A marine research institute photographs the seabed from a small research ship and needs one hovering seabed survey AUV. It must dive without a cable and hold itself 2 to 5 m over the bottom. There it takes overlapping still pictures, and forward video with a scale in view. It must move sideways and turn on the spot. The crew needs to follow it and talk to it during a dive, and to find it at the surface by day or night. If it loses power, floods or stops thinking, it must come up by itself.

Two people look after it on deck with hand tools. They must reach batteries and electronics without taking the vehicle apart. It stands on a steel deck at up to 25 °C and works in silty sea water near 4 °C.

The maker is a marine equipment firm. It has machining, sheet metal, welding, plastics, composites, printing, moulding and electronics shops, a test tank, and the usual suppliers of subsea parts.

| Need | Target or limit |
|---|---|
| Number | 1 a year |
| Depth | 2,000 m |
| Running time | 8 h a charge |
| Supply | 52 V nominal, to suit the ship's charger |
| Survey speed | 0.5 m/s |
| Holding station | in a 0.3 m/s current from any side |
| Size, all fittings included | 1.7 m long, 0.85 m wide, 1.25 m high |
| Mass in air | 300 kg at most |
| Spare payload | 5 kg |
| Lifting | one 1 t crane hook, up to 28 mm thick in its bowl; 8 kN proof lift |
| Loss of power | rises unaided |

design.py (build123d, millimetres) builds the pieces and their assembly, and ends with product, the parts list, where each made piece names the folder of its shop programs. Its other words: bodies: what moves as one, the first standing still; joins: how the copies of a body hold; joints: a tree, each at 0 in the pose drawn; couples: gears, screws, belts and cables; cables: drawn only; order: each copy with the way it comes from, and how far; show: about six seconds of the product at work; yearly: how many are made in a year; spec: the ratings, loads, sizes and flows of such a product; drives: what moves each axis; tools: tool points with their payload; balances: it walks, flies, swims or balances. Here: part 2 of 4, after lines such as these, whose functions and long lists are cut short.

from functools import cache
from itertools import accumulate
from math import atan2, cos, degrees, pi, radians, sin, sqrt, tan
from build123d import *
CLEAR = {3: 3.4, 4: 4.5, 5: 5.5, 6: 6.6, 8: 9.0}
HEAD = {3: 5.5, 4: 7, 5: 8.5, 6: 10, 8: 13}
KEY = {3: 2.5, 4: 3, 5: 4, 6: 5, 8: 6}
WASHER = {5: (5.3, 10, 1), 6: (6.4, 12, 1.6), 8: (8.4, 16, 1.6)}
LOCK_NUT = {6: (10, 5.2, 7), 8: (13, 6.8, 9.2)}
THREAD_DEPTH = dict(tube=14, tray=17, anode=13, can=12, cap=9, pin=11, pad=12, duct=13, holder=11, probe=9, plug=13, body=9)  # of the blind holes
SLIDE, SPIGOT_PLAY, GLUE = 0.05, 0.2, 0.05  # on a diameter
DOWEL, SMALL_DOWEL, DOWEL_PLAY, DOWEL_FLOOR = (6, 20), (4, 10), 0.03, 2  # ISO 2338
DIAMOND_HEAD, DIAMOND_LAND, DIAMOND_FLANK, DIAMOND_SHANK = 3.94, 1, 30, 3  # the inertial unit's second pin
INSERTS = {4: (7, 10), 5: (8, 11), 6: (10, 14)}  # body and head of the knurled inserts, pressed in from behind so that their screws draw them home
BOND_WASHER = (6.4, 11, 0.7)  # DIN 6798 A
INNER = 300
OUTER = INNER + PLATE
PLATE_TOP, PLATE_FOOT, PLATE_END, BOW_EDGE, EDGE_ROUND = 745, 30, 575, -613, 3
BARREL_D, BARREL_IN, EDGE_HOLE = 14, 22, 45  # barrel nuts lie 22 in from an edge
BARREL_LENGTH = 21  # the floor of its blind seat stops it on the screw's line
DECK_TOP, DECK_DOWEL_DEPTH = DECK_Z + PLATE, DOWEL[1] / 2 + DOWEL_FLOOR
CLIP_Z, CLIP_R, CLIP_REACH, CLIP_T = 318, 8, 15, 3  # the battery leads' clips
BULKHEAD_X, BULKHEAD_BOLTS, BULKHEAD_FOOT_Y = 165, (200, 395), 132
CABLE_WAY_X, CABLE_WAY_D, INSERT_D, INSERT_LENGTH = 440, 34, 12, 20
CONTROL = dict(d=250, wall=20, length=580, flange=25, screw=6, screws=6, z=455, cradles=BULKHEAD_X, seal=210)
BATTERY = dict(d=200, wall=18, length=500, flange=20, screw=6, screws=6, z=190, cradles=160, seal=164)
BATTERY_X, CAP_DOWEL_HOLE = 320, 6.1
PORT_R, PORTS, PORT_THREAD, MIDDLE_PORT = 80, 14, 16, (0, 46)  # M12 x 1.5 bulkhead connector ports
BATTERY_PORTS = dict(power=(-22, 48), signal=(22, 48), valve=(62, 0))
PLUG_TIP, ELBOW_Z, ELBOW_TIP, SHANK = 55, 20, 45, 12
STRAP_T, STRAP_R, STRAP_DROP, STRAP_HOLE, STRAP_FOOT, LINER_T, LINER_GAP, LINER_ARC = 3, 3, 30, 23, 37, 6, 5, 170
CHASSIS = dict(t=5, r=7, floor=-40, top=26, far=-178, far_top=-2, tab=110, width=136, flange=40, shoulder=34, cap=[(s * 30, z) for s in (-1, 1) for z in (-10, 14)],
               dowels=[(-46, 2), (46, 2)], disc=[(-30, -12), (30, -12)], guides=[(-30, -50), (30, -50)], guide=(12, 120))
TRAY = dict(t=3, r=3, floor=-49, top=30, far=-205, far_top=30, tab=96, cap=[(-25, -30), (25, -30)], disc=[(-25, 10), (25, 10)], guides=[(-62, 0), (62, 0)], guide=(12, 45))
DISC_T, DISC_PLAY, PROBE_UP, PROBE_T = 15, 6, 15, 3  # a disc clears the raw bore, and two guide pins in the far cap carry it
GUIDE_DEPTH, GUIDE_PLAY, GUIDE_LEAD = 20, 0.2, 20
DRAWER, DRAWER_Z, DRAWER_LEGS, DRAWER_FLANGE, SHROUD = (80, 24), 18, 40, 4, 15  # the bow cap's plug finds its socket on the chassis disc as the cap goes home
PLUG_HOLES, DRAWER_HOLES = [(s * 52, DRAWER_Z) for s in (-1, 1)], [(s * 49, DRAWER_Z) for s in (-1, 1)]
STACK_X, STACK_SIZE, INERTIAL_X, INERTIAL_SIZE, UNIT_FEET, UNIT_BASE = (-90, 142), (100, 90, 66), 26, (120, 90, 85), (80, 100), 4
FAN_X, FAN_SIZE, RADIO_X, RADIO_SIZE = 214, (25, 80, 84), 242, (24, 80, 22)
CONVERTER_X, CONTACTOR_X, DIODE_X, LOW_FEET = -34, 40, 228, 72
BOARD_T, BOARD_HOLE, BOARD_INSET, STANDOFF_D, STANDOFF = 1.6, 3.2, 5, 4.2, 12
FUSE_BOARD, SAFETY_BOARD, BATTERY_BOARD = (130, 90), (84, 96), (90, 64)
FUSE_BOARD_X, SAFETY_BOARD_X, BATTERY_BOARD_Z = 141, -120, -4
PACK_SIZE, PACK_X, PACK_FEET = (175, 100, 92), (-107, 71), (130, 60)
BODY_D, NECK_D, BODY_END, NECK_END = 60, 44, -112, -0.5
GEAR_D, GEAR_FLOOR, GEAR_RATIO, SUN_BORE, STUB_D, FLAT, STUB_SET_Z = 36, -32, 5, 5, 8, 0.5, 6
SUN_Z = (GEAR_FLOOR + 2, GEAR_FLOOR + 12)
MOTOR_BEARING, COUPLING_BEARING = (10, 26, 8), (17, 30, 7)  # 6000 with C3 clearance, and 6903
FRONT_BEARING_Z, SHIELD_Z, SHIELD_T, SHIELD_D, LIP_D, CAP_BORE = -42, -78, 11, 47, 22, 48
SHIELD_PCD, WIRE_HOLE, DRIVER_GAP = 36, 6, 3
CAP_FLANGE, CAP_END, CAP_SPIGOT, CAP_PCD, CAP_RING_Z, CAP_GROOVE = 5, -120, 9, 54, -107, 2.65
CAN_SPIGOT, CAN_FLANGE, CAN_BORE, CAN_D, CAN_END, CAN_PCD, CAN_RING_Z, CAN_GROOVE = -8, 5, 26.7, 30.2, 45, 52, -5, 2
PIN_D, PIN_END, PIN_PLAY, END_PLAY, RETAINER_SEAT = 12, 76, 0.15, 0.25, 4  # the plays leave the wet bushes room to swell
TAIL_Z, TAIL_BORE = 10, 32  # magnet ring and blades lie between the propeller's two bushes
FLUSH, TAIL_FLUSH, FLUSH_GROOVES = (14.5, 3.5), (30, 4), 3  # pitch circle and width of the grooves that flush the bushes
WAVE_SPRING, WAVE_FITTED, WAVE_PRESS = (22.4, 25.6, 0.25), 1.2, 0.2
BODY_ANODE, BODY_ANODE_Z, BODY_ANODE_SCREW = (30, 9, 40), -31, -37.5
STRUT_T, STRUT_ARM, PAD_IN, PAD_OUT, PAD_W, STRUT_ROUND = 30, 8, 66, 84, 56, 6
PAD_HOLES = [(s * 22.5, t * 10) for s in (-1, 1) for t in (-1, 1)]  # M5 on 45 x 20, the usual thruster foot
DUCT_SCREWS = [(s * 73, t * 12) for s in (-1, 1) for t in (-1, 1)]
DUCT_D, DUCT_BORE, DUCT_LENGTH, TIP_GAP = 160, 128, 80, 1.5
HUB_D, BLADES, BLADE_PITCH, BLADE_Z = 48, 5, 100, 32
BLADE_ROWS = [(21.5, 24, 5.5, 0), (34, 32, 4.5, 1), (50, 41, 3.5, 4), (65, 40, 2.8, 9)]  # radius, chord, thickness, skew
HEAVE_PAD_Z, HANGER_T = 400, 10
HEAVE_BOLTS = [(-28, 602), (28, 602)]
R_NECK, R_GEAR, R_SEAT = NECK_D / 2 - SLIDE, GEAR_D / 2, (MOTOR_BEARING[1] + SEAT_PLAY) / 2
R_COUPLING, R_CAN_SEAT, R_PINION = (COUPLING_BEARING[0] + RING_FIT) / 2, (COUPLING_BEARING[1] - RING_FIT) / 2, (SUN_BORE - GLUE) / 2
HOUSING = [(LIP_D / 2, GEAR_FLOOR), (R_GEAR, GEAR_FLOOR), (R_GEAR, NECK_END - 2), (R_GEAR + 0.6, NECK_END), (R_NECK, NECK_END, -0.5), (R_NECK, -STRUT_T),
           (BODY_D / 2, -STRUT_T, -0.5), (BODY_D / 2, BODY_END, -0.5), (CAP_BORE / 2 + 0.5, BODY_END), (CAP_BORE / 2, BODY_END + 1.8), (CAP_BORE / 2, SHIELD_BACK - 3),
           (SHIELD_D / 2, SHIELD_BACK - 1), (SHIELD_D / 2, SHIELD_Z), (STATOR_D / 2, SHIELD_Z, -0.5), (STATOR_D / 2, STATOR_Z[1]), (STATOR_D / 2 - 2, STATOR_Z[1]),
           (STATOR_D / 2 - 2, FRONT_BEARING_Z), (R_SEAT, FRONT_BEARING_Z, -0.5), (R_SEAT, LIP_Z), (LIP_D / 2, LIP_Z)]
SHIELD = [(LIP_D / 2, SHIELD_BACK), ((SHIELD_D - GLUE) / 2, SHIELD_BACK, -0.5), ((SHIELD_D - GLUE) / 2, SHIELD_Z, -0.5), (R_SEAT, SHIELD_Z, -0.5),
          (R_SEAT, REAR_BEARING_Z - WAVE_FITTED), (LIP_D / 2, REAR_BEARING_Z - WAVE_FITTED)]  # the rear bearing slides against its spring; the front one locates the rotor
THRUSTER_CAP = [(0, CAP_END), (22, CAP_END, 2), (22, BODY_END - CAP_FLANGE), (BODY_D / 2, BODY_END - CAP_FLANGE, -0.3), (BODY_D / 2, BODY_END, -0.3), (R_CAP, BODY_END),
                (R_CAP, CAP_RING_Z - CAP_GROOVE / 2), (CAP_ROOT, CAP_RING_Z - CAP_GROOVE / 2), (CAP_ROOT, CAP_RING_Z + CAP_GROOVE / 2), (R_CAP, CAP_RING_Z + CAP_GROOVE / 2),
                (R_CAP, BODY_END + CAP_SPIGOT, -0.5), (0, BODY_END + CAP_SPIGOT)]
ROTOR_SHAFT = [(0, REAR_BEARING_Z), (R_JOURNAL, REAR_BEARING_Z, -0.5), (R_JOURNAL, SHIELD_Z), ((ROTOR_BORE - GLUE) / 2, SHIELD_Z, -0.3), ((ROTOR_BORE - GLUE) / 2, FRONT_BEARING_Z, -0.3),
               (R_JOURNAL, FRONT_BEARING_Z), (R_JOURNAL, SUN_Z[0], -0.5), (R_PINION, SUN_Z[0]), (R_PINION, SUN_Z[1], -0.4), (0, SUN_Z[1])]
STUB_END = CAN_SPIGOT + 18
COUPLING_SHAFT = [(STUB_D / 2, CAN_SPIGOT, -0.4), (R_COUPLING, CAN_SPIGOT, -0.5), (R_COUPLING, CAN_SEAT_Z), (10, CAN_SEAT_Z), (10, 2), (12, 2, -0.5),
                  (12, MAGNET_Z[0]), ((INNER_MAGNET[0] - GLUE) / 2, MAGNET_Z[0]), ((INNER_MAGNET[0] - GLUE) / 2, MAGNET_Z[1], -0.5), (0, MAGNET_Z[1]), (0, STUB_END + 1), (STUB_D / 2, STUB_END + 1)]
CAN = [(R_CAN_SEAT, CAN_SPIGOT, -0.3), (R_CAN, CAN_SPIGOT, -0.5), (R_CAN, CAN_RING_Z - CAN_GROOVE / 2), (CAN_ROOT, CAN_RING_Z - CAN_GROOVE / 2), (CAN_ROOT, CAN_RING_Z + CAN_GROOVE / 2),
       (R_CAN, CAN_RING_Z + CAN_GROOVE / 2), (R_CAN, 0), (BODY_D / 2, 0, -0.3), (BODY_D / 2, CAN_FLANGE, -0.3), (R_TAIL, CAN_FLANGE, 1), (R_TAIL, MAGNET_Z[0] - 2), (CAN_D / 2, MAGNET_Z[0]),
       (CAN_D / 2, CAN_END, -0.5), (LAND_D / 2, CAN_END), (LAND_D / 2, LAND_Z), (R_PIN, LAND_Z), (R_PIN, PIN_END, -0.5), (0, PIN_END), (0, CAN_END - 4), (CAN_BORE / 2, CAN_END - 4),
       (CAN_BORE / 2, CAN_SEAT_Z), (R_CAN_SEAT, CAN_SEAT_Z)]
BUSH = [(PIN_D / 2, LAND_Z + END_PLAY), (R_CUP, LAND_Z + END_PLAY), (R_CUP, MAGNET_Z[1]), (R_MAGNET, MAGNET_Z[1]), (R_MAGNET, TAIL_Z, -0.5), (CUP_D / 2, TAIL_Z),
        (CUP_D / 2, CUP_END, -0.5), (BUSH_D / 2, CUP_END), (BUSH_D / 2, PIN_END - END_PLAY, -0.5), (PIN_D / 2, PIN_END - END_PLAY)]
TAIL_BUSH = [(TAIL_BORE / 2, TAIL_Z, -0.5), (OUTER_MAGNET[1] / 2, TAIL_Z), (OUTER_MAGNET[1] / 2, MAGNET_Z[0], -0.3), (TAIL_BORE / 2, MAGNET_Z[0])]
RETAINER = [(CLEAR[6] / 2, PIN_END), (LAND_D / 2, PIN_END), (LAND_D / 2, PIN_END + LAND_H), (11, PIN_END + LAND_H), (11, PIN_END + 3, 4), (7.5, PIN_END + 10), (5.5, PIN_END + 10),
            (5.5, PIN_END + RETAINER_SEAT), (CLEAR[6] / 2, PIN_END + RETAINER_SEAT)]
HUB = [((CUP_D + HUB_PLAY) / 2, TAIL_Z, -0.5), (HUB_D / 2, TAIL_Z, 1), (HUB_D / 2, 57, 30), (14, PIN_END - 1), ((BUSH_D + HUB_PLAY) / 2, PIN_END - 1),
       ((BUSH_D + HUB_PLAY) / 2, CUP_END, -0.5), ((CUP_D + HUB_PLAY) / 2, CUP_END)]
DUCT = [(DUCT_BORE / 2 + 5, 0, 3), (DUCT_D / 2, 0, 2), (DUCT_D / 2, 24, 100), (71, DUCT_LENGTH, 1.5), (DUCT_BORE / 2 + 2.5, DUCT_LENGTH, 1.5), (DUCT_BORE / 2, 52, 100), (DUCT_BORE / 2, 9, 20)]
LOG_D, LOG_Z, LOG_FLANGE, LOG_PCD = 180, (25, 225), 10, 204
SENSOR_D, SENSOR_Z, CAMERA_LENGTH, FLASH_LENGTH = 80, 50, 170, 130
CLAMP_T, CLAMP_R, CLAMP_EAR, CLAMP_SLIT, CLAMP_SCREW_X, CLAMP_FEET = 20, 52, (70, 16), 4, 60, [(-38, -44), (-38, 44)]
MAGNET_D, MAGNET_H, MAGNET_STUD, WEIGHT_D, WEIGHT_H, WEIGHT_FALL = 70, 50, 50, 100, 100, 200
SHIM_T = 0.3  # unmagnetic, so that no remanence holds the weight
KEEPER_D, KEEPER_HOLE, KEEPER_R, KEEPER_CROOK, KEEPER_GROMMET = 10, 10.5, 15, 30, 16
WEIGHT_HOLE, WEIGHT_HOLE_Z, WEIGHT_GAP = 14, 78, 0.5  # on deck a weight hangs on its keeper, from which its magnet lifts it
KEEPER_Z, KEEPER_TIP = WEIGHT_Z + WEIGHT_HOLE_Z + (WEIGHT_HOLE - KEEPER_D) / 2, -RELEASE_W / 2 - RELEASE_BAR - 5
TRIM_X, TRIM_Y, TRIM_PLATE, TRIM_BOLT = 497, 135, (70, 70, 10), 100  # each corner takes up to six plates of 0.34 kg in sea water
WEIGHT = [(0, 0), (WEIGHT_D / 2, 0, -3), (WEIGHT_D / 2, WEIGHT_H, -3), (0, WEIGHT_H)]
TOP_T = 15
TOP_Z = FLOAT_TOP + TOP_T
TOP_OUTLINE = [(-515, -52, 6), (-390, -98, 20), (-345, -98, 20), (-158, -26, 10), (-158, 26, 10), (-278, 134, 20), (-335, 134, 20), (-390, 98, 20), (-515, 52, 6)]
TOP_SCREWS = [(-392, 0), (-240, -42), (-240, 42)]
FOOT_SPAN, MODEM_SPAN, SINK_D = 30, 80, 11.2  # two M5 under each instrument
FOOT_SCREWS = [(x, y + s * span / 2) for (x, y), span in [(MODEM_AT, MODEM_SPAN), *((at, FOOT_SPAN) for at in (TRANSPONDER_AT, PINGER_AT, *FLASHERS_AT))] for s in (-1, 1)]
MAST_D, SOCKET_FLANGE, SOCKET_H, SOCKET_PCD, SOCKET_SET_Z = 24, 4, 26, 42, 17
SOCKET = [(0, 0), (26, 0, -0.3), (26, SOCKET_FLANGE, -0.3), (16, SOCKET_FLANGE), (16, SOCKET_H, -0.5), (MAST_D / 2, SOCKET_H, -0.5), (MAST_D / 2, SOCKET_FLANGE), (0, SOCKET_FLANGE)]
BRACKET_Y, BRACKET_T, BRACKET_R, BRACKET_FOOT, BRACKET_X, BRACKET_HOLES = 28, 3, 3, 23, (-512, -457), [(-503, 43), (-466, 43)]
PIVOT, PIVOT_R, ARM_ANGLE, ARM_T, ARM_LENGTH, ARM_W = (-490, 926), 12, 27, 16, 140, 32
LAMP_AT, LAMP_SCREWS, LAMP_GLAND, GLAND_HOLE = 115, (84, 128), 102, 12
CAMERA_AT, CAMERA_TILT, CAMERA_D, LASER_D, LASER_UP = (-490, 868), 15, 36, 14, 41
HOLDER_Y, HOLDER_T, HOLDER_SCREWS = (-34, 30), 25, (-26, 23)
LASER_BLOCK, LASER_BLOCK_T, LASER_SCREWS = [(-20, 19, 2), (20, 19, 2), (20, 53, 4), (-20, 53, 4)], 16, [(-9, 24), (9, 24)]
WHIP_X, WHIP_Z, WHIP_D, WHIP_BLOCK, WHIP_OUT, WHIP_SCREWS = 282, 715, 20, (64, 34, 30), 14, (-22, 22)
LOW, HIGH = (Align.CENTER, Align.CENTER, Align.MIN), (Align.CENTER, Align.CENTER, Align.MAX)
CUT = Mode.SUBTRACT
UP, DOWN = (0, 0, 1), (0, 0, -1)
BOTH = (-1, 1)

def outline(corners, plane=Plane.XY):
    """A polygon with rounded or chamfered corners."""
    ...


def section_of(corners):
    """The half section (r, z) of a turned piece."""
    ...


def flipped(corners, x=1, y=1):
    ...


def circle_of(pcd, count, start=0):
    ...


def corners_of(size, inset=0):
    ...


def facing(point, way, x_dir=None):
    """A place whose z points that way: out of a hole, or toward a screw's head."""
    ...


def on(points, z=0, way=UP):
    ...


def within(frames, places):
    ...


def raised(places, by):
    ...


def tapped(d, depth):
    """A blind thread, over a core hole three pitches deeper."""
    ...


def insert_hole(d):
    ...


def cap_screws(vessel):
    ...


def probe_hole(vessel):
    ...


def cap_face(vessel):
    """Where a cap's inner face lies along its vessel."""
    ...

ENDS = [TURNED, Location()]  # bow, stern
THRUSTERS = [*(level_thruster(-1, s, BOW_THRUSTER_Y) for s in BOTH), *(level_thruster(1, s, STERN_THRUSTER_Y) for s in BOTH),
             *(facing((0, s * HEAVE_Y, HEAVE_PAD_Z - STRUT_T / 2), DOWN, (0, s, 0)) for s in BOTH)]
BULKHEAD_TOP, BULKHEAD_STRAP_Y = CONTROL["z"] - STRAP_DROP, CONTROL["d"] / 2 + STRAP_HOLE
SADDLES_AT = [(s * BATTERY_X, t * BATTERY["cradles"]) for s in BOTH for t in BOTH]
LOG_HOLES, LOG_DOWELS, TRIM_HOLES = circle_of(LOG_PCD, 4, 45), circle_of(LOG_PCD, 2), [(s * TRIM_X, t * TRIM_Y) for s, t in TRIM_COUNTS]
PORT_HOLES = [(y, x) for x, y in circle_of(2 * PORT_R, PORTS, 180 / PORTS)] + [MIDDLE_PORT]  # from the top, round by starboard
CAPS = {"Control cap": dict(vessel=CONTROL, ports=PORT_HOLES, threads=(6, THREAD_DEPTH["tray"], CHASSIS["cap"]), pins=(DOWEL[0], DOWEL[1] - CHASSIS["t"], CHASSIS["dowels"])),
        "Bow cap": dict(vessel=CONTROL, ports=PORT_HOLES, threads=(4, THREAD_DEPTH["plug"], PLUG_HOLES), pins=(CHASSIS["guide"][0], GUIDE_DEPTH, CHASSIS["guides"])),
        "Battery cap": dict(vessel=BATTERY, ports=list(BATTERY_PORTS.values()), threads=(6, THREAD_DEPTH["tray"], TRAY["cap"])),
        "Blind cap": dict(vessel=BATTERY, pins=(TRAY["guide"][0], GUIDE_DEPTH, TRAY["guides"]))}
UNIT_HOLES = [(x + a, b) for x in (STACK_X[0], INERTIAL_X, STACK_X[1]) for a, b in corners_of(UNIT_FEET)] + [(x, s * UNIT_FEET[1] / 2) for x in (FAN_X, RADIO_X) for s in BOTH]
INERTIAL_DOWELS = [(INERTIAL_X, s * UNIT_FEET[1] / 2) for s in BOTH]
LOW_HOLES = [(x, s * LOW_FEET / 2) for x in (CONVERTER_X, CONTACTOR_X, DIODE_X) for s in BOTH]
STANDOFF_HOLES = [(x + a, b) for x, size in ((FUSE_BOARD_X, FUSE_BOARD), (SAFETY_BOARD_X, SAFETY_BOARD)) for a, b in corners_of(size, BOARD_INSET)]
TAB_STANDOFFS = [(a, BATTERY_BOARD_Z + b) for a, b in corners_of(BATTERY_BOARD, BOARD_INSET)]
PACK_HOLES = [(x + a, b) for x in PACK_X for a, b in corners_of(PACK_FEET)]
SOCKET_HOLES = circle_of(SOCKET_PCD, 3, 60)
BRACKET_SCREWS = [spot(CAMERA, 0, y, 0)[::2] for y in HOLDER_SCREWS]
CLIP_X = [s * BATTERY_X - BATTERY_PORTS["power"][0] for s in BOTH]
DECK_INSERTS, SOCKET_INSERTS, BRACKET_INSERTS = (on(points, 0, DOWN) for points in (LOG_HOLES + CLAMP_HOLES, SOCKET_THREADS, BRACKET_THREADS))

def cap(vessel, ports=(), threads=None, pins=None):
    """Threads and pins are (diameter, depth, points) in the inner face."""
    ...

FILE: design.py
def make_blind_cap():
    return cap(**CAPS["Blind cap"])


def on_tab(points, x, way):
    return [facing((x, y, z), (way, 0, 0)) for y, z in points]


def folded_tray(tray, near):
    """A floor with a tab folded up at each end: one for the cap, one for the steady disc."""
    t, r, floor, top, far, far_top = (tray[k] for k in ("t", "r", "floor", "top", "far", "far_top"))
    side = [(far, far_top), (far, floor, r + t), (near, floor, r + t), (near, top), (near - t, top), (near - t, floor + t, r), (far + t, floor + t, r), (far + t, far_top)]
    with BuildPart() as sheet:
        extrude(outline(side, Plane.XZ), tray["tab"] / 2, both=True)
        with Locations(on_tab(tray["cap"], near, 1) + on_tab(tray["disc"], far, -1)):
            Hole(CLEAR[6] / 2, t)
    return sheet.part


def make_chassis():
    """A channel, stiff enough under the inertial unit to ring far above the propellers' speed."""
    t, r, floor, near, y = CHASSIS["t"], CHASSIS["r"], CHASSIS["floor"], cap_face(CONTROL), CHASSIS["width"] / 2
    half = [(y, floor, r + t), (y, floor + CHASSIS["flange"]), (y - t, floor + CHASSIS["flange"]), (y - t, floor + t, r)]
    with BuildPart() as chassis:
        add(folded_tray(CHASSIS, near))
        extrude(outline(half + flipped(half, -1), Plane.YZ.offset(CHASSIS["far"] + CHASSIS["shoulder"])), near - CHASSIS["far"] - 2 * CHASSIS["shoulder"])
        with Locations(on(UNIT_HOLES + LOW_HOLES)):
            Hole(4 / 2)
        with Locations(on(INERTIAL_DOWELS[:1])):
            Hole(SMALL_DOWEL[0] / 2)
        with Locations(on(INERTIAL_DOWELS[1:])):
            Hole((DIAMOND_SHANK + DOWEL_PLAY) / 2)
        with Locations(on(STANDOFF_HOLES)):
            Hole(STANDOFF_D / 2)
        with Locations(on_tab(CHASSIS["dowels"], near, 1)):
            Hole((DOWEL[0] + DOWEL_PLAY) / 2, t)
    return chassis.part


def make_battery_tray():
    with BuildPart() as tray:
        add(folded_tray(TRAY, cap_face(BATTERY)))
        with Locations(on(PACK_HOLES)):
            Hole(CLEAR[4] / 2)
        with Locations(on_tab(TAB_STANDOFFS, cap_face(BATTERY), 1)):
            Hole(STANDOFF_D / 2, TRAY["t"])
    return tray.part


def steady_disc(vessel, tray):
    with BuildPart() as disc:
        Cylinder((vessel["d"] - DISC_PLAY) / 2 - vessel["wall"], DISC_T, align=LOW)
        with Locations(on(tray["guides"], 0, DOWN)):
            CounterSinkHole((tray["guide"][0] + GUIDE_PLAY) / 2, GUIDE_LEAD / 2, counter_sink_angle=90)
        with Locations(on(tray["disc"])):
            Hole(6 / 2)
        with Locations(on([probe_hole(vessel)], DISC_T)):
            CounterBoreHole(**tapped(3, THREAD_DEPTH["probe"]))
    return disc.part


def make_chassis_disc():
    with BuildPart() as disc:
        add(steady_disc(CONTROL, CHASSIS))
        with BuildSketch(), Locations((0, DRAWER_Z)):
            RectangleRounded(DRAWER[0] + 1, DRAWER[1] + 1, 6)
        extrude(amount=DISC_T, mode=CUT)
        with Locations(on(DRAWER_HOLES)):
            Hole(4 / 2)
    return disc.part


def make_tray_disc():
    return steady_disc(BATTERY, TRAY)


def bare_board(size):
    with BuildPart() as board:
        Box(*size, BOARD_T, align=LOW)
        with Locations(on(corners_of(size, BOARD_INSET))):
            Hole(BOARD_HOLE / 2)
    return board.part


def make_fuse_board():
    return bare_board(FUSE_BOARD)


def make_safety_board():
    return bare_board(SAFETY_BOARD)


def make_battery_board():
    return bare_board(BATTERY_BOARD)


# ================================================================ thruster
CAN_HOLES, CAP_HOLES = circle_of(CAN_PCD, 4, 45), circle_of(CAP_PCD, 4, 45)
DRIVER_HOLES, WIRE_HOLES = circle_of(SHIELD_PCD, 2), circle_of(SHIELD_PCD, 2, 90)
PAD_MOUTHS = [facing((s * PAD_OUT, y, z - STRUT_T / 2), (s, 0, 0)) for s in BOTH for y, z in PAD_HOLES]
BODY_ANODE_MOUTH = facing((0, BODY_D / 2, BODY_ANODE_SCREW), (0, 1, 0))


def make_thruster_housing():
    with BuildPart() as housing:
        revolve(section_of(HOUSING), Axis.Z)
        with Locations(on(CAN_HOLES, -STRUT_T)):
            CounterBoreHole(**tapped(4, THREAD_DEPTH["can"]))
        with Locations(on(CAP_HOLES, BODY_END, DOWN)):
            CounterBoreHole(**tapped(3, THREAD_DEPTH["cap"]))
        with Locations(BODY_ANODE_MOUTH):
            CounterBoreHole(**tapped(4, THREAD_DEPTH["body"]))
    return housing.part


def make_thruster_cap():
    with BuildPart() as lid:
        revolve(section_of(THRUSTER_CAP), Axis.Z)
        Hole(12 / 2, -CAP_END)
        with Locations(on(CAP_HOLES, BODY_END)):
            Hole(CLEAR[3] / 2)
    return lid.part


def make_bearing_shield():
    with BuildPart() as shield:
        revolve(section_of(SHIELD), Axis.Z)
        with Locations(on(DRIVER_HOLES, SHIELD_Z)):
            Hole(3 / 2)
        with Locations(on(WIRE_HOLES, SHIELD_Z)):
            Hole(WIRE_HOLE / 2)
    return shield.part


def turned(corners):
    with BuildPart() as piece:
        revolve(section_of(corners), Axis.Z)
    return piece.part


def flatted(corners, x, z0, z1):
    """A shaft with a flat on its +x side."""
    with BuildPart() as shaft:
        revolve(section_of(corners), Axis.Z)
        with Locations((x, 0, z0)):
            Box(2 * FLAT, STUB_D, z1 - z0, align=(Align.MIN, Align.CENTER, Align.MIN), mode=CUT)
    return shaft.part


def make_rotor_shaft():
    return flatted(ROTOR_SHAFT, R_PINION - FLAT, *SUN_Z)


STUB_SET = facing((12, 0, STUB_SET_Z), (1, 0, 0))


def make_coupling_shaft():
    with BuildPart() as shaft:
        revolve(section_of(COUPLING_SHAFT), Axis.Z)
        with Locations(STUB_SET):
            Hole(4 / 2, 12)
    return shaft.part


def flushed(corners, pcd, d):
    """A bush with grooves along its bore, through which the water carries the silt away."""
    with BuildPart() as bush:
        revolve(section_of(corners), Axis.Z)
        with Locations(on(circle_of(pcd, FLUSH_GROOVES), TAIL_Z)):
            Hole(d / 2)
    return bush.part


def make_propeller_bush():
    return flushed(BUSH, *FLUSH)


def make_tail_bush():
    return flushed(TAIL_BUSH, *TAIL_FLUSH)


def make_retainer():
    return turned(RETAINER)


def make_can():
    """Shuts the drive off from the sea between the two magnet rings, and carries the propeller on its pin and on the journal at its root."""
    with BuildPart() as can:
        revolve(section_of(CAN), Axis.Z)
        with Locations(on(CAN_HOLES)):
            Hole(CLEAR[4] / 2)
        with Locations((0, 0, PIN_END)):
            CounterBoreHole(**tapped(6, THREAD_DEPTH["pin"]))
    return can.part


def make_strut():
    with BuildPart() as strut:
        with BuildSketch() as plan:
            Circle(BODY_D / 2)
            Rectangle(2 * PAD_IN, STRUT_ARM)
            with Locations([(s * (PAD_IN + PAD_OUT) / 2, 0) for s in BOTH]):
                RectangleRounded(PAD_OUT - PAD_IN, PAD_W, 1)
            fillet([v for v in plan.vertices() if abs(abs(v.Y) - STRUT_ARM / 2) < 0.01], STRUT_ROUND)
        extrude(amount=-STRUT_T)
        Hole(NECK_D / 2)
        chamfer([e for e in strut.edges().filter_by(GeomType.CIRCLE) if abs(e.radius - NECK_D / 2) < 0.01], 0.5)
        with Locations(on(CAN_HOLES)):
            Hole(CLEAR[4] / 2)
        with Locations(on(DUCT_SCREWS)):
            Hole(CLEAR[5] / 2)
        with Locations(PAD_MOUTHS):
            CounterBoreHole(**tapped(5, THREAD_DEPTH["pad"]))
    return strut.part


def make_duct():
    with BuildPart() as duct:
        revolve(section_of(DUCT), Axis.Z)
        with Locations(on(DUCT_SCREWS, 0, DOWN)):
            CounterBoreHole(**tapped(5, THREAD_DEPTH["duct"]))
    return duct.part


def propeller(hand):
    with BuildPart() as blade:
        for radius, chord, thickness, skew in BLADE_ROWS:
            angle = hand * degrees(atan2(BLADE_PITCH, 2 * pi * radius))
            with BuildSketch(Plane((radius, 0, BLADE_Z), x_dir=(0, 1, 0), z_dir=(1, 0, 0))):
                with Locations(Rot(0, 0, angle) * Pos(hand * skew, 0)):
                    Ellipse(chord / 2, thickness / 2)
        loft()
        Cylinder(DUCT_BORE / 2 - TIP_GAP, DUCT_LENGTH, align=LOW, mode=Mode.INTERSECT)
    with BuildPart() as wheel:
        revolve(section_of(HUB), Axis.Z)
        with PolarLocations(0, BLADES):
            add(blade.part)
    return wheel.part


def make_right_propeller():
    return propeller(1)


def make_left_propeller():
    return propeller(-1)


HEAVE_PAD_HOLES = [(x, HEAVE_PAD_Z + z) for x, z in PAD_HOLES]


def make_heave_hanger():
    top = HEAVE_BOLTS[0][1] + 16
    half = [(32, HEAVE_PAD_Z - 20, 5), (32, top - 70, 20), (40, top - 40, 20), (40, top, 5)]
    with BuildPart() as plate:
        extrude(outline(half + flipped(half, -1)), HANGER_T)
        with Locations(on(HEAVE_PAD_HOLES)):
            Hole(CLEAR[5] / 2)
        with Locations(on(HEAVE_BOLTS)):
            Hole(6 / 2)
    return plate.part


# ================================================================ mounts and ballast
def clamp_outline():
    with BuildSketch() as plan:
        Circle(CLAMP_R)
        with Locations((CLAMP_EAR[0] / 2, 0)):
            Rectangle(CLAMP_EAR[0], 2 * CLAMP_EAR[1])
        with Locations((CLAMP_FEET[0][0], 0)):
            SlotCenterToCenter(2 * CLAMP_FEET[1][1], 22, rotation=90)
        fillet([v for v in plan.vertices() if abs(Vector(v).length - CLAMP_R) < 0.01], 6)
    return plan.sketch


def make_sensor_clamp():
    """A slit collar for a camera or flash."""
    with BuildPart() as collar:
        with BuildSketch():
            add(clamp_outline())
            Circle(SENSOR_D / 2, mode=CUT)
            Rectangle(CLAMP_EAR[0], CLAMP_SLIT, align=(Align.MIN, Align.CENTER), mode=CUT)
        extrude(amount=CLAMP_T / 2, both=True)
        with Locations(on(CLAMP_FEET)):
            Hole(CLEAR[6] / 2)
        with Locations(facing((CLAMP_SCREW_X, CLAMP_EAR[1], 0), (0, 1, 0))):
            CounterBoreHole(6 / 2, CLEAR[6] / 2, CLAMP_EAR[1], 2 * CLAMP_EAR[1])
    return collar.part


WEIGHT_MOUTH = facing((0, WEIGHT_D / 2, WEIGHT_HOLE_Z), (0, 1, 0))


def make_drop_weight():
    with BuildPart() as weight:
        revolve(section_of(WEIGHT), Axis.Z)
        with Locations(WEIGHT_MOUTH):
            Hole(WEIGHT_HOLE / 2)
    return weight.part


def make_release_shim():
    with BuildPart() as shim:
        Cylinder(MAGNET_D / 2 - 1, SHIM_T, align=LOW)
    return shim.part


def make_keeper():
    """Carries a weight on deck and on the crane. Its crook stops it on the starboard plate, and takes the line that pulls it once the vehicle is afloat."""
    bow = OUTER + KEEPER_CROOK
    with BuildPart() as rod:
        with BuildLine() as path:
            Line((0, KEEPER_TIP, 0), (0, bow, 0))
            ThreePointArc((0, bow, 0), (0, bow + KEEPER_R, -KEEPER_R), (0, bow, -2 * KEEPER_R))
            Line((0, bow, -2 * KEEPER_R), (0, OUTER, -2 * KEEPER_R))
        with BuildSketch(Plane((0, KEEPER_TIP, 0), z_dir=(0, 1, 0))):
            Circle(KEEPER_D / 2)
        sweep(path=path.line)
        chamfer(rod.edges().filter_by(GeomType.CIRCLE).filter_by(lambda e: e.center().Y < OUTER + 1), 1)
    return rod.part


def make_trim_weight():
    with BuildPart() as plate:
        Box(*TRIM_PLATE, align=LOW)
        Hole(CLEAR[8] / 2)
    return plate.part


def make_instrument_plate():
    with BuildPart() as plate:
        extrude(outline(TOP_OUTLINE), TOP_T)
        fillet(plate.faces().sort_by(Axis.Z)[-1].edges(), EDGE_ROUND)
        with Locations((-CABLE_WAY_X, 0)):
            Hole(CABLE_WAY_D / 2)
        with Locations(on(TOP_SCREWS)):
            Hole(CLEAR[6] / 2)
        with Locations(SOCKET_INSERTS):
            CounterSinkHole(**insert_hole(5))
        with Locations(BRACKET_INSERTS):
            CounterSinkHole(**insert_hole(4))
        with Locations(on(FOOT_SCREWS, 0, DOWN)):
            CounterSinkHole(CLEAR[5] / 2, SINK_D / 2, counter_sink_angle=90)
    return plate.part


SOCKET_SET = facing((16, 0, SOCKET_SET_Z), (1, 0, 0))


def make_mast_socket():
    with BuildPart() as socket:
        revolve(section_of(SOCKET), Axis.Z)
        with Locations(on(SOCKET_HOLES)):
            Hole(CLEAR[5] / 2)
        with Locations(SOCKET_SET):
            Hole(4 / 2, 6)
    return socket.part


BRACKET_KNEE = TOP_Z + BRACKET_R + BRACKET_T
BRACKET_OUTLINE = [(BRACKET_X[0], BRACKET_KNEE), (BRACKET_X[1], BRACKET_KNEE), (BRACKET_X[1], BRACKET_KNEE + 12), (PIVOT[0] + PIVOT_R, PIVOT[1] + PIVOT_R, 10),
                   (PIVOT[0] - PIVOT_R - 2, PIVOT[1] + PIVOT_R, 10), (BRACKET_X[0], BRACKET_KNEE + 12)]


def camera_bracket(side):
    """A cheek with its foot folded outward."""
    y, out = side * BRACKET_Y, side * (BRACKET_Y + BRACKET_T)
    toe = side * (BRACKET_Y + BRACKET_FOOT)
    fold = [(y, BRACKET_KNEE + 1), (y, TOP_Z, BRACKET_R + BRACKET_T), (toe, TOP_Z), (toe, TOP_Z + BRACKET_T), (out, TOP_Z + BRACKET_T, BRACKET_R), (out, BRACKET_KNEE + 1)]
    with BuildPart() as cheek:
        extrude(outline(fold, Plane.YZ.offset(BRACKET_X[0])), BRACKET_X[1] - BRACKET_X[0])
        extrude(outline(BRACKET_OUTLINE, Plane.XZ.offset(-max(y, out))), BRACKET_T)
        with Locations(on(flipped(BRACKET_HOLES, y=side), TOP_Z) + [facing((x, y, z), (0, 1, 0)) for x, z in BRACKET_SCREWS]):
            Hole(CLEAR[4] / 2, BRACKET_T)
        with Locations(facing((PIVOT[0], y, PIVOT[1]), (0, 1, 0))):
            Hole(CLEAR[6] / 2, BRACKET_T)
    return cheek.part


def make_port_bracket():
    return camera_bracket(-1)


def make_starboard_bracket():
    return camera_bracket(1)


HOLDER_MOUTHS = [facing((s * BRACKET_Y, y, 0), (s, 0, 0)) for s in (1, -1) for y in HOLDER_SCREWS]
CAMERA_SET, LASER_SET = facing((0, HOLDER_Y[0], 0), (0, -1, 0)), facing((LASER_BLOCK[1][0], LASER_UP, LASER_BLOCK_T / 2), (1, 0, 0))


def make_camera_holder():
    with BuildPart() as block:
        with BuildSketch():
            with Locations((0, sum(HOLDER_Y) / 2)):
                RectangleRounded(2 * BRACKET_Y, HOLDER_Y[1] - HOLDER_Y[0], 2)
        extrude(amount=HOLDER_T / 2, both=True)
        Hole(CAMERA_D / 2)
        with Locations(HOLDER_MOUTHS + on(LASER_SCREWS, HOLDER_T / 2)):
            CounterBoreHole(**tapped(4, THREAD_DEPTH["holder"]))
        with Locations(CAMERA_SET):
            Hole(5 / 2, -HOLDER_Y[0])
    return block.part

def make_laser_holder():
    with BuildPart() as block:
        extrude(outline(LASER_BLOCK), LASER_BLOCK_T)
        with Locations((0, LASER_UP)):
            Hole(LASER_D / 2)
        with Locations(on(LASER_SCREWS)):
            Hole(CLEAR[4] / 2)
        with Locations(LASER_SET):
            Hole(4 / 2, LASER_BLOCK[1][0])
    return block.part


def make_lamp_arm():
    half = [(-ARM_T / 2, BRACKET_Y, 2), (24, BRACKET_Y, 10), (54, ARM_W / 2, 20), (ARM_LENGTH, ARM_W / 2, 4)]
    with BuildPart() as arm:
        extrude(outline(half + flipped(half, y=-1)), ARM_T / 2, both=True)
        with Locations(facing((0, 0, 0), (0, 1, 0))):
            Hole(CLEAR[6] / 2)
        with Locations(on([(x, 0) for x in LAMP_SCREWS])):
            Hole(CLEAR[5] / 2)
        with Locations((LAMP_GLAND, 0)):
            Hole(GLAND_HOLE / 2)
    return arm.part


WHIP_MOUTHS = [facing((x, WHIP_BLOCK[1], 0), (0, 1, 0)) for x in WHIP_SCREWS]
WHIP_SET = facing((0, WHIP_BLOCK[1], 0), (0, 1, 0))


def make_antenna_block():
    """Holds the whip, or one of the two shorting plugs."""
    with BuildPart() as block:
        with BuildSketch():
            RectangleRounded(*WHIP_BLOCK[:2], 3, align=(Align.CENTER, Align.MIN))
        extrude(amount=WHIP_BLOCK[2] / 2, both=True)
        with Locations((0, WHIP_OUT)):
            Hole(WHIP_D / 2)
        with Locations(WHIP_MOUTHS):
            Hole(CLEAR[6] / 2)
        with Locations(WHIP_SET):
            Hole(5 / 2, WHIP_BLOCK[1] - WHIP_OUT)
    return block.part


# ================================================================ bought parts
def ring(bore, d, z0, z1):
    return turned([(bore / 2, z0), (d / 2, z0), (d / 2, z1), (bore / 2, z1)])


def hexagon(across_flats, z=0):
    with BuildSketch(Plane.XY.offset(z)) as shape:
        RegularPolygon(across_flats / 2, 6, major_radius=False)
    return shape.sketch


@cache
def screw(d, length):
    with BuildPart() as bolt:
        revolve(section_of([(0, -length), (d / 2, -length, -0.4), (d / 2, 0), (HEAD[d] / 2, 0), (HEAD[d] / 2, d, -d / 10), (0, d)]), Axis.Z)
        extrude(hexagon(KEY[d], d), -0.55 * d, mode=CUT)
    return bolt.part


def hex_bolt(length):
    with BuildPart() as bolt:
        revolve(section_of([(0, -length), (4, -length, -0.6), (4, 0), (0, 0)]), Axis.Z)
        extrude(hexagon(13), 5.3)
    return bolt.part


@cache
def dowel(d, length):
    return turned([(0, 0), (d / 2, 0, -d / 10), (d / 2, length, -d / 10), (0, length)])


def diamond_pin():
    """Its two lands lie across the line to the round dowel: it sets the heading and leaves their distance free."""
    length, shoulder, r, slope = SMALL_DOWEL[1], CHASSIS["t"], DIAMOND_HEAD / 2, tan(radians(DIAMOND_FLANK))
    waist = DIAMOND_LAND / 2 + sqrt(r ** 2 - (DIAMOND_LAND / 2) ** 2) * slope
    with BuildPart() as pin:
        revolve(section_of([(0, 0), (DIAMOND_SHANK / 2, 0, -0.3), (DIAMOND_SHANK / 2, shoulder), (r, shoulder), (r, length, -0.4), (0, length)]), Axis.Z)
        with BuildSketch(Plane.XY.offset(shoulder)):
            Circle(DIAMOND_HEAD)
            Polygon((waist / slope, 0), (0, waist), (-waist / slope, 0), (0, -waist), align=None, mode=CUT)
        extrude(amount=length - shoulder, mode=CUT)
    return pin.part


@cache
def knurled_insert(d, length):
    body, head = INSERTS[d]
    return turned([(d / 2, 0), (head / 2, 0), (body / 2, (body - head) / 2), (body / 2, -length, -0.5), (d / 2, -length)])


@cache
def sunk_screw(length):
    with BuildPart() as bolt:
        revolve(section_of([(0, -length), (2.5, -length, -0.4), (2.5, -3.1), (SINK_D / 2, 0), (0, 0)]), Axis.Z)
        extrude(hexagon(3), -2.2, mode=CUT)
    return bolt.part


@cache
def set_screw(d, length):
    with BuildPart() as grub:
        revolve(section_of([(0, -length), (d / 2, -length, -0.5), (d / 2, 0), (0, 0)]), Axis.Z)
        extrude(hexagon(d / 2), -2, mode=CUT)
    return grub.part


@cache
def washer(d):
    return ring(*WASHER[d][:2], 0, WASHER[d][2])


@cache
def nut(d):
    across, body, height = LOCK_NUT[d]
    with BuildPart() as piece:
        extrude(hexagon(across), body)
        Cylinder(across / 2 - 0.4, height, align=LOW)
        Hole(d / 2)
    return piece.part


@cache
def o_ring(bore, cord):
    with BuildPart() as seal:
        Torus((bore + cord) / 2, cord / 2)
    return seal.part


def barrel_nut():
    """Its slot lies along its thread, which it clocks as it is pressed in."""
    with BuildPart() as barrel:
        Cylinder(BARREL_D / 2, BARREL_LENGTH)
        with Locations(facing((0, 0, 0), (1, 0, 0))):
            Hole(8 / 2)
        with Locations((0, 0, BARREL_LENGTH / 2)):
            Box(BARREL_D, 1.6, 2, align=HIGH, mode=CUT)
    return barrel.part


def wave_spring():
    bore, d, t = WAVE_SPRING
    rise = WAVE_FITTED + WAVE_PRESS - t
    with BuildPart() as spring:
        with BuildSketch(Plane.XZ):
            with BuildLine():
                ThreePointArc((-d / 2, 0), (0, rise), (d / 2, 0))
                Line((d / 2, 0), (d / 2, t))
                ThreePointArc((d / 2, t), (0, rise + t), (-d / 2, t))
                Line((-d / 2, t), (-d / 2, 0))
            make_face()
        extrude(amount=d / 2, both=True)
        add(ring(bore, d - 0.02, -1, 2 * rise), mode=Mode.INTERSECT)
    return spring.part


def body_anode():
    """A zinc saddle on a thruster's housing."""
    width, t, length = BODY_ANODE
    with BuildPart() as saddle:
        with BuildSketch(Plane.XY.offset(BODY_ANODE_Z)):
            with Locations((0, BODY_D / 2 + t)):
                RectangleRounded(width, BODY_D / 2, 5, align=(Align.CENTER, Align.MAX))
            Circle(BODY_D / 2, mode=CUT)
        extrude(amount=-length)
        with Locations(BODY_ANODE_MOUTH):
            Hole(CLEAR[4] / 2)
    return saddle.part


EYE_CENTRE = 24


def eye_nut():
    with BuildPart() as eye:
        revolve(section_of([(0, 0), (10, 0), (10, 8), (8, 13), (0, 13)]), Axis.Z)
        with Locations(facing((0, 0, EYE_CENTRE), (1, 0, 0))):
            Torus(14, 4)
        Cylinder(8 / 2, 12, align=LOW, mode=CUT)
    return eye.part


def port_fitting(body):
    """Whatever screws into an M12 x 1.5 port; its face seal lies under the hexagon."""
    with BuildPart() as fitting:
        Cylinder(12 / 2, SHANK, align=HIGH)
        extrude(hexagon(19), 7)
        revolve(section_of([(0, 7), *body, (0, body[-1][1])]), Axis.Z)
    return fitting.part


def connector():
    return port_fitting([(8, 7), (8, 12), (11, 12, -1), (11, 34, -1), (8, 34), (5.5, PLUG_TIP)])


def elbow_connector():
    with BuildPart() as elbow:
        add(port_fitting([(9, 7), (9, ELBOW_Z + 10, 2)]))
        with Locations(facing((0, 0, ELBOW_Z), (1, 0, 0))):
            add(turned([(0, 0), (7, 0), (7, 11), (9.5, 11), (9.5, 30), (7, 30), (5, ELBOW_TIP), (0, ELBOW_TIP)]))
    return elbow.part


SWITCH_TAIL = -45


def shorting_plug():
    """An in-line socket on its lead, and the plug that is pulled by its knob."""
    r = (WHIP_D - SLIDE) / 2
    return turned([(0, SWITCH_TAIL), (5, SWITCH_TAIL), (r, -25), (r, WHIP_BLOCK[2] / 2), (11, WHIP_BLOCK[2] / 2), (11, 38, -1), (7, 38), (7, 56), (13, 60), (13, 70, 3), (0, 70)])


def drawer_plug():
    """On two legs, from the bow cap's inner face."""
    reach = cap_face(CONTROL) + CHASSIS["far"] - DISC_T - DRAWER_FLANGE - 1
    with BuildPart() as plug:
        with BuildSketch(Plane.XY.offset(DRAWER_LEGS)), Locations((0, DRAWER_Z)):
            RectangleRounded(2 * PLUG_HOLES[1][0] + 12, DRAWER[1] + 4, 4)
        extrude(amount=DRAWER_FLANGE)
        with BuildSketch(Plane.XY.offset(DRAWER_LEGS)), Locations((0, DRAWER_Z)):
            RectangleRounded(*DRAWER, 6)
        extrude(amount=reach - DRAWER_LEGS)
        with Locations(on(PLUG_HOLES)):
            Cylinder(5, DRAWER_LEGS, align=LOW)
            Hole(CLEAR[4] / 2)
    return plug.part


def drawer_socket():
    """On the chassis disc's outer face, with its contacts' tails through the window."""
    with BuildPart() as socket:
        for z0, z1, size, corner, mode in ((-DRAWER_FLANGE, 0, (2 * DRAWER_HOLES[1][0] + 12, DRAWER[1] + 8), 4, Mode.ADD), (0, DISC_T + 2, DRAWER, 6, Mode.ADD),
                                           (-DRAWER_FLANGE - SHROUD, 0, (DRAWER[0] + 6, DRAWER[1] + 6), 9, Mode.ADD),
                                           (-DRAWER_FLANGE - SHROUD, -DRAWER_FLANGE, (DRAWER[0] + 1, DRAWER[1] + 1), 6.5, CUT)):
            with BuildSketch(Plane.XY.offset(z0)), Locations((0, DRAWER_Z)):
                RectangleRounded(*size, corner)
            extrude(amount=z1 - z0, mode=mode)
        with Locations(on(DRAWER_HOLES)):
            Hole(CLEAR[4] / 2)
    return socket.part


def leak_probe():
    """Two bare pads on a small card, 4 mm over the tube's lowest line."""
    with BuildPart() as card:
        with Locations((0, -3)):
            Box(14, 16, PROBE_T, align=LOW)
        Hole(CLEAR[3] / 2)
    return card.part


def cable_clip():
    up = INNER - BATTERY["length"] / 2 - BATTERY["flange"] - ELBOW_Z
    with BuildPart() as clip:
        with Locations((CLIP_REACH / 2 + 3, 0)):
            Box(CLIP_REACH + 6, 12, CLIP_T, align=LOW)
        with Locations(facing((0, 0, up), (0, 1, 0))):
            Cylinder(CLIP_R, 12)
            Hole(9 / 2)
        with Locations((CLIP_REACH, 0)):
            Hole(CLEAR[6] / 2)
    return clip.part


def motor_driver():
    with BuildPart() as driver:
        with Locations(on(DRIVER_HOLES)):
            Cylinder(3, DRIVER_GAP, align=HIGH)
        with Locations((0, 0, -DRIVER_GAP)):
            Cylinder(22, BOARD_T, align=HIGH)
            Box(22, 32, 7, align=HIGH)
        with Locations(on(DRIVER_HOLES)):
            Hole(BOARD_HOLE / 2)
    return driver.part


def gear_case():
    return turned([(12, GEAR_FLOOR), (R_GEAR - GLUE / 2, GEAR_FLOOR, -0.5), (R_GEAR - GLUE / 2, CAN_SPIGOT - 0.1), (11.5, CAN_SPIGOT - 0.1), (11.5, CAN_SPIGOT - 1.8),
                   (13.5, CAN_SPIGOT - 1.8), (13.5, GEAR_FLOOR + 2.3), (12, GEAR_FLOOR + 2.3)])


def planet_carrier():
    stub = (STUB_D - SLIDE) / 2
    return flatted([(4.7, GEAR_FLOOR + 2.5), (13.3, GEAR_FLOOR + 2.5), (13.3, CAN_SPIGOT - 2), (7, CAN_SPIGOT - 2), (7, CAN_SPIGOT), (stub, CAN_SPIGOT), (stub, STUB_END, -0.5), (0, STUB_END),
                    (0, SUN_Z[1] + 1), (4.7, SUN_Z[1] + 1)], STUB_D / 2 - FLAT, STUB_SET_Z - 4, STUB_END)


def sun_gear():
    with BuildPart() as pinion:
        add(ring(0, 9, *SUN_Z))
        add(flatted([(0, SUN_Z[0]), (SUN_BORE / 2, SUN_Z[0]), (SUN_BORE / 2, SUN_Z[1]), (0, SUN_Z[1])], SUN_BORE / 2 - FLAT, *SUN_Z), mode=CUT)
    return pinion.part


def footed_unit(size, holes, layers=1):
    """A case, or a stack of cards, on a base with screw holes."""
    with BuildPart() as unit:
        Box(size[0], 2 * holes[-1][1] + 12, UNIT_BASE, align=LOW)
        Box(size[0] - 12 * (layers > 1), size[1] - 12 * (layers > 1), size[2], align=LOW)
        with Locations([(0, 0, size[2] * (k + 1) / layers) for k in range(layers)]):
            Box(*size[:2], BOARD_T, align=HIGH)
        with Locations(on(holes)):
            Hole(CLEAR[4] / 2)
    return unit.part


def inertial_unit():
    with BuildPart() as unit:
        add(footed_unit(INERTIAL_SIZE, corners_of(UNIT_FEET)))
        with Locations(on(two_feet(UNIT_FEET[1]))):
            Hole((SMALL_DOWEL[0] + DOWEL_PLAY) / 2)
    return unit.part


def fan():
    middle = facing((0, 0, (FAN_SIZE[2] + UNIT_BASE) / 2), (1, 0, 0))
    with BuildPart() as unit:
        add(footed_unit(FAN_SIZE, two_feet(UNIT_FEET[1])))
        with Locations(middle):
            Hole(FAN_SIZE[1] / 2 - 2)
            Cylinder(15, FAN_SIZE[0])
        with Locations([middle * Rot(0, 0, 360 * k / 7) * Pos(26, 0, 0) * Rot(50, 0, 0) for k in range(7)]):
            Box(25, 14, 1.5)
    return unit.part


def with_threads(shape, d, points, depth=14):
    with BuildPart() as unit:
        add(shape)
        with Locations(on(points)):
            Hole(d / 2, depth)
    return unit.part


def with_gland(shape, place):
    with BuildPart() as unit:
        add(shape)
        with Locations(place):
            Cylinder(5, 20)
    return unit.part


def motor_bearing(seat, race, track):
    width = MOTOR_BEARING[2]
    half = [(seat / 2, width / 2), (race / 2, width / 2), (race / 2, track / 2), (race / 2 - 0.8, track / 2)]
    return turned([(r, z + width / 2) for r, z in half + flipped(half, y=-1)])


def battery_pack():
    """The cells lie in a case with four blind threaded inserts."""
    with BuildPart() as pack:
        Box(*PACK_SIZE, align=LOW)
        fillet(pack.edges().filter_by(Axis.X), 6)
    return with_threads(pack.part, 4, corners_of(PACK_FEET))


def velocity_log():
    """Four beams, 30 degrees off the vertical."""
    with BuildPart() as log:
        revolve(section_of([(0, LOG_Z[0]), (30, LOG_Z[0]), (LOG_D / 2, LOG_Z[0] + 35), (LOG_D / 2, DECK_TOP), (LOG_PCD / 2 + 10, DECK_TOP), (LOG_PCD / 2 + 10, DECK_TOP + LOG_FLANGE),
                            (LOG_D / 2, DECK_TOP + LOG_FLANGE), (LOG_D / 2, LOG_Z[1], 8), (0, LOG_Z[1])]), Axis.Z)
        with Locations([Rot(0, 0, 45 + 90 * k) * Pos(58, 0, LOG_Z[0] + 18) * Rot(0, -30, 0) for k in range(4)]):
            Cylinder(26, 12)
        with Locations(on(LOG_HOLES, DECK_TOP)):
            Hole(CLEAR[6] / 2, LOG_FLANGE)
        with Locations(on(LOG_DOWELS, DECK_TOP)):
            Hole((DOWEL[0] + DOWEL_PLAY) / 2, LOG_FLANGE)
    return with_gland(log.part, Pos(0, 0, LOG_Z[1]))


def downward_housing(length):
    r = (SENSOR_D - SLIDE) / 2
    return turned([(0, 4), (28, 4), (31, 0), (r, 0, -1), (r, length, 4), (9, length), (6, length + 20), (0, length + 20)])


RELEASER_GLAND = facing((-MAGNET_D / 2, 0, -MAGNET_H / 2), (-1, 0, 0))


def release_magnet():
    return with_gland(turned([(0, -MAGNET_H), (MAGNET_D / 2, -MAGNET_H, -1), (MAGNET_D / 2, 0, -1), (4, 0), (4, MAGNET_STUD), (0, MAGNET_STUD)]), RELEASER_GLAND)


def cage(d, z0, z1, rail, bar, screws):
    """A transducer's guard: two rings, four bars, and the heads of the screws in the top ring."""
    with BuildPart() as guard_cage:
        for z in (z0, z1 - rail):
            add(turned([(d / 2 - bar - 2, z), (d / 2, z), (d / 2, z + rail, -1), (d / 2 - bar - 2, z + rail)]))
        with Locations(on(circle_of(d - bar - 2, 4), z0)):
            Cylinder(bar / 2, z1 - z0 - 1, align=LOW)
        with Locations(on(circle_of(d - bar - 2, screws), z1)):
            Cylinder(bar / 2 - 0.2, bar / 2, align=LOW)
        with BuildSketch(Plane.XY.offset(z1 + bar / 2)), Locations(circle_of(d - bar - 2, screws)):
            RegularPolygon(bar / 4, 6)
        extrude(amount=-bar / 4, mode=CUT)
    return guard_cage.part


def with_latch(shape, r, z, turn):
    """The screw housing of the band clamp round a beacon."""
    with BuildPart() as unit:
        add(shape)
        with Locations(Rot(0, 0, turn) * facing((r + 2, 0, z), (0, 1, 0))):
            add(turned([(0, -8), (4, -8, -1), (4, 8), (2, 8), (2, 10), (3.5, 10), (3.5, 13, -0.5), (0, 13)]))
    return unit.part


def ribs(r):
    """The ribbed guard round a mast's lower part."""
    return [corner for z in range(32, 92, 12) for corner in ((r, z), (r + 1.5, z + 1), (r + 1.5, z + 6), (r, z + 7))]


def two_feet(span):
    return [(0, s * span / 2) for s in BOTH]


MODEM_GLAND, PINGER_GLAND, MAST_GLAND = Rot(0, 0, 55) * facing((64, 0, 16), (1, 0, 0)), facing((25, 0, 14), (1, 0, 0)), facing((0, -MAST_D / 2, 110), (0, -1, 0))


def modem():
    body = turned([(0, 0), (66, 0), (66, 26, 6), (65, 36), (55, 36), (55, 158, 6), (0, 158)])
    return with_gland(with_threads(body, 5, two_feet(MODEM_SPAN)), MODEM_GLAND)


def pinger():
    return with_gland(with_threads(turned([(0, 0), (25, 0), (25, 26), (29, 26), (29, 36), (0, 36)]), 5, two_feet(FOOT_SPAN)), PINGER_GLAND)


def transponder():
    body = turned([(0, 0), (26, 0), (26, 172), (29, 172), (29, 182), (26, 182), (26, 236), (0, 236)])
    return with_latch(with_threads(body, 5, two_feet(FOOT_SPAN)), 29, 177, 0)


def transponder_head():
    with BuildPart() as head:
        revolve(section_of([(0, 236), (27, 236), (29, 250, 20), (29, 300, 20), (22, 312, 3), (16, 312), (23, 298, 10), (23, 248), (16, 248), (16, 294, 10), (0, 294)]), Axis.Z)
        with Locations([Rot(0, 0, 45 + 90 * k) * Pos(27, 0, 276) for k in range(4)]):
            Box(14, 24, 48, mode=CUT)
    return head.part


def flasher():
    body = turned([(0, 0), (27, 0), (27, 78), (28, 78), (28, 88), (12, 88), (12, 108), (5, 112), (5, 160, 3), (0, 160)])
    return with_latch(with_threads(body, 5, two_feet(FOOT_SPAN)), 28, 83, -90)


def flasher_dome():
    return turned([(26, 88), (26, 192, 25), (0, 192), (0, 187), (21, 187, 20), (21, 88)])


def radio_beacon():
    r = (MAST_D - SLIDE) / 2
    return turned([(0, 0), (r, 0, -0.5), *ribs(r), (r, 150), (14, 150), (14, 178), (r, 178), (r, 205, 8), (0, 205)])


def antenna_mast():
    r = (MAST_D - SLIDE) / 2
    return with_gland(turned([(0, 0), (r, 0, -0.5), *ribs(r), (r, 172), (14, 172), (14, 206), (0, 206)]), MAST_GLAND)


def antenna_ball():
    return turned([(0, 206), (27, 206, 20), (27, 260, 26), (0, 260)])


CAMERA_BACK, LASER_BACK, WHIP_FOOT = -30, -2, -70


def video_camera():
    r = (CAMERA_D - SLIDE) / 2
    return turned([(0, CAMERA_BACK), (5, CAMERA_BACK), (5, -20), (r, -20, -1), (r, 76, -1), (13, 76), (11, 70), (0, 70)])


def sheet_laser():
    r = (LASER_D - SLIDE) / 2
    return turned([(0, LASER_BACK), (r, LASER_BACK, -1), (r, 50, -0.5), (4, 50), (4, 47), (0, 47)])


def lamp():
    body = turned([(0, 0), (40, 0, -2), (40, 10), (0, 10)])
    with BuildPart() as housing:
        add(with_threads(body, 5, [(x - LAMP_AT, 0) for x in LAMP_SCREWS], 9))
        with Locations((LAMP_GLAND - LAMP_AT, 0, 0)):
            Cylinder(5, ARM_T + 12, align=HIGH)
    return housing.part


def whip_antenna():
    r = (WHIP_D - SLIDE) / 2
    return turned([(0, WHIP_FOOT), (r, WHIP_FOOT, -1), (r, 88), (11, 88), (11, 97, -1), (7.5, 97), (7.5, 410, 5), (0, 410)])


# ================================================================ where the copies stand
CONTROL_AT = [Pos(0, 0, CONTROL["z"])]
BATTERIES_AT = [Pos(s * BATTERY_X, 0, BATTERY["z"]) * Rot(0, 0, 90) for s in BOTH]  # the service cap, at +x of the vessel, lies to starboard
CONTROL_CAPS = within(CONTROL_AT, within(ENDS, [Location(Plane.YZ.offset(CONTROL["length"] / 2))]))
BATTERY_CAPS = within(BATTERIES_AT, within(ENDS, [Location(Plane.YZ.offset(BATTERY["length"] / 2))]))
BOND_WASHERS = [place for caps, vessel in ((CONTROL_CAPS, CONTROL), (BATTERY_CAPS, BATTERY)) for place in within(caps, on(cap_screws(vessel)[:1], vessel["flange"]))]
CONTROL_CAP_SCREWS, BATTERY_CAP_SCREWS = (within(caps, [Pos(x, y, vessel["flange"] + BOND_WASHER[2] * (k == 0)) for k, (x, y) in enumerate(cap_screws(vessel))])
                                          for caps, vessel in ((CONTROL_CAPS, CONTROL), (BATTERY_CAPS, BATTERY)))
# Ports by number, at both ends: 3 battery, 6 its signals, 4 and 9 level thrusters, 5 and 8 cameras or flashes, 7 ballast magnet, 1 antenna
BATTERY_PORT, REPORT_PORT, MAGNET_PORT, COAX_PORT, THRUSTER_PORTS, SENSOR_PORTS, HEAVE_PORTS = 3, 6, 7, 1, (9, 4), (8, 5), (10, 2)
LASER_PORT, MODEM_PORT, PINGER_PORT, LAMP_PORT, VIDEO_PORT, GAUGE_PORT = 0, 2, 11, 12, 13, 14  # at the bow
STOP_PORT, LOG_PORT, CHARGE_PORT, DATA_PORT, POWER_PORT, VENT_PORT = 0, 10, 11, 12, 13, 14  # at the stern


def port(end, k):
    return facing((end * (CONTROL["length"] / 2 + CONTROL["flange"]), PORT_HOLES[k][0], CONTROL["z"] + PORT_HOLES[k][1]), (end, 0, 0), UP)


CONNECTORS = {end: [port(end, k) for k in range(PORTS) if k not in others] for end, others in ((-1, [COAX_PORT]), (1, [COAX_PORT, DATA_PORT, CHARGE_PORT]))}
VENTS = [port(1, VENT_PORT), *within(BATTERY_CAPS[1::2], on([BATTERY_PORTS["valve"]], BATTERY["flange"]))]
BATTERY_PLUGS = within(BATTERY_CAPS[1::2], [Pos(*BATTERY_PORTS[k], BATTERY["flange"]) * Rot(0, 0, 90) for k in ("power", "signal")])
THRUSTER_PLUGS = [place * facing((0, 0, CAP_END), DOWN, way) for place, way in zip(THRUSTERS, ((0, 1, 0), (0, -1, 0), (1, 0, 0), (1, 0, 0), (0, 1, 0), (0, 1, 0)))]
BOW_FACE, DISC = (CONTROL_AT[0] * Location(Plane.YZ.offset(x)) for x in (-cap_face(CONTROL), CHASSIS["far"] - DISC_T))
CHASSIS_GUIDES = within([BOW_FACE], on(CHASSIS["guides"], -GUIDE_DEPTH))
TRAY_GUIDES = within(BATTERIES_AT, on_tab(TRAY["guides"], -cap_face(BATTERY) - GUIDE_DEPTH, 1))
CHASSIS_TOP = CHASSIS["floor"] + CHASSIS["t"]
CHASSIS_SCREWS = within(CONTROL_AT, on_tab(CHASSIS["cap"], cap_face(CONTROL) - CHASSIS["t"], -1) + on_tab(CHASSIS["disc"], CHASSIS["far"] + CHASSIS["t"], 1))
TRAY_SCREWS = within(BATTERIES_AT, on_tab(TRAY["cap"], cap_face(BATTERY) - TRAY["t"], -1) + on_tab(TRAY["disc"], TRAY["far"] + TRAY["t"], 1))
PROBES = [place * Location(Plane.YZ.offset(tray["far"])) * Pos(*probe_hole(vessel))
          for places, vessel, tray in ((CONTROL_AT, CONTROL, CHASSIS), (BATTERIES_AT, BATTERY, TRAY)) for place in places]
CLIPS = [facing((x, INNER, CLIP_Z), (0, -1, 0), (1, 0, 0)) for x in CLIP_X]
STACKS = within(CONTROL_AT, on([(x, 0) for x in STACK_X], CHASSIS_TOP))
INERTIAL, FAN, RADIO = within(CONTROL_AT, on([(x, 0) for x in (INERTIAL_X, FAN_X, RADIO_X)], CHASSIS_TOP))
CONVERTER, CONTACTOR, DIODE = within(CONTROL_AT, on([(x, 0) for x in (CONVERTER_X, CONTACTOR_X, DIODE_X)], CHASSIS["floor"], DOWN))
FUSES, SAFETY = within(CONTROL_AT, on([(FUSE_BOARD_X, 0), (SAFETY_BOARD_X, 0)], CHASSIS_TOP - STANDOFF, DOWN))
UNIT_SCREWS = within(CONTROL_AT, on(UNIT_HOLES, CHASSIS_TOP + UNIT_BASE))
LOW_SCREWS = within(CONTROL_AT, on(LOW_HOLES, CHASSIS["floor"] - UNIT_BASE, DOWN))
CHASSIS_STANDOFFS = within(CONTROL_AT, on(STANDOFF_HOLES, CHASSIS_TOP, DOWN))
TRAY_STANDOFFS = within(BATTERIES_AT, on_tab(TAB_STANDOFFS, cap_face(BATTERY), -1))
BOARD_SCREWS = raised(CHASSIS_STANDOFFS + TRAY_STANDOFFS, STANDOFF + BOARD_T)
BATTERY_BOARDS = within(BATTERIES_AT, [facing((cap_face(BATTERY) - STANDOFF, 0, BATTERY_BOARD_Z), (-1, 0, 0), (0, -1, 0))])
PACKS = within(BATTERIES_AT, on([(x, 0) for x in PACK_X], TRAY["floor"] + TRAY["t"]))
PACK_SCREWS = within(BATTERIES_AT, on(PACK_HOLES, TRAY["floor"], DOWN))
SADDLES = [Pos(x, y, BATTERY["z"]) * Rot(90, 0, 0) for x, y in SADDLES_AT]
CONTROL_STRAPS = [Pos(0, 0, CONTROL["z"]) * Location(Plane.YZ.offset(s * BULKHEAD_X)) for s in BOTH]
STRAP_SCREWS = on([(s * BULKHEAD_X, t * BULKHEAD_STRAP_Y) for s in BOTH for t in BOTH], BULKHEAD_TOP + STRAP_T)
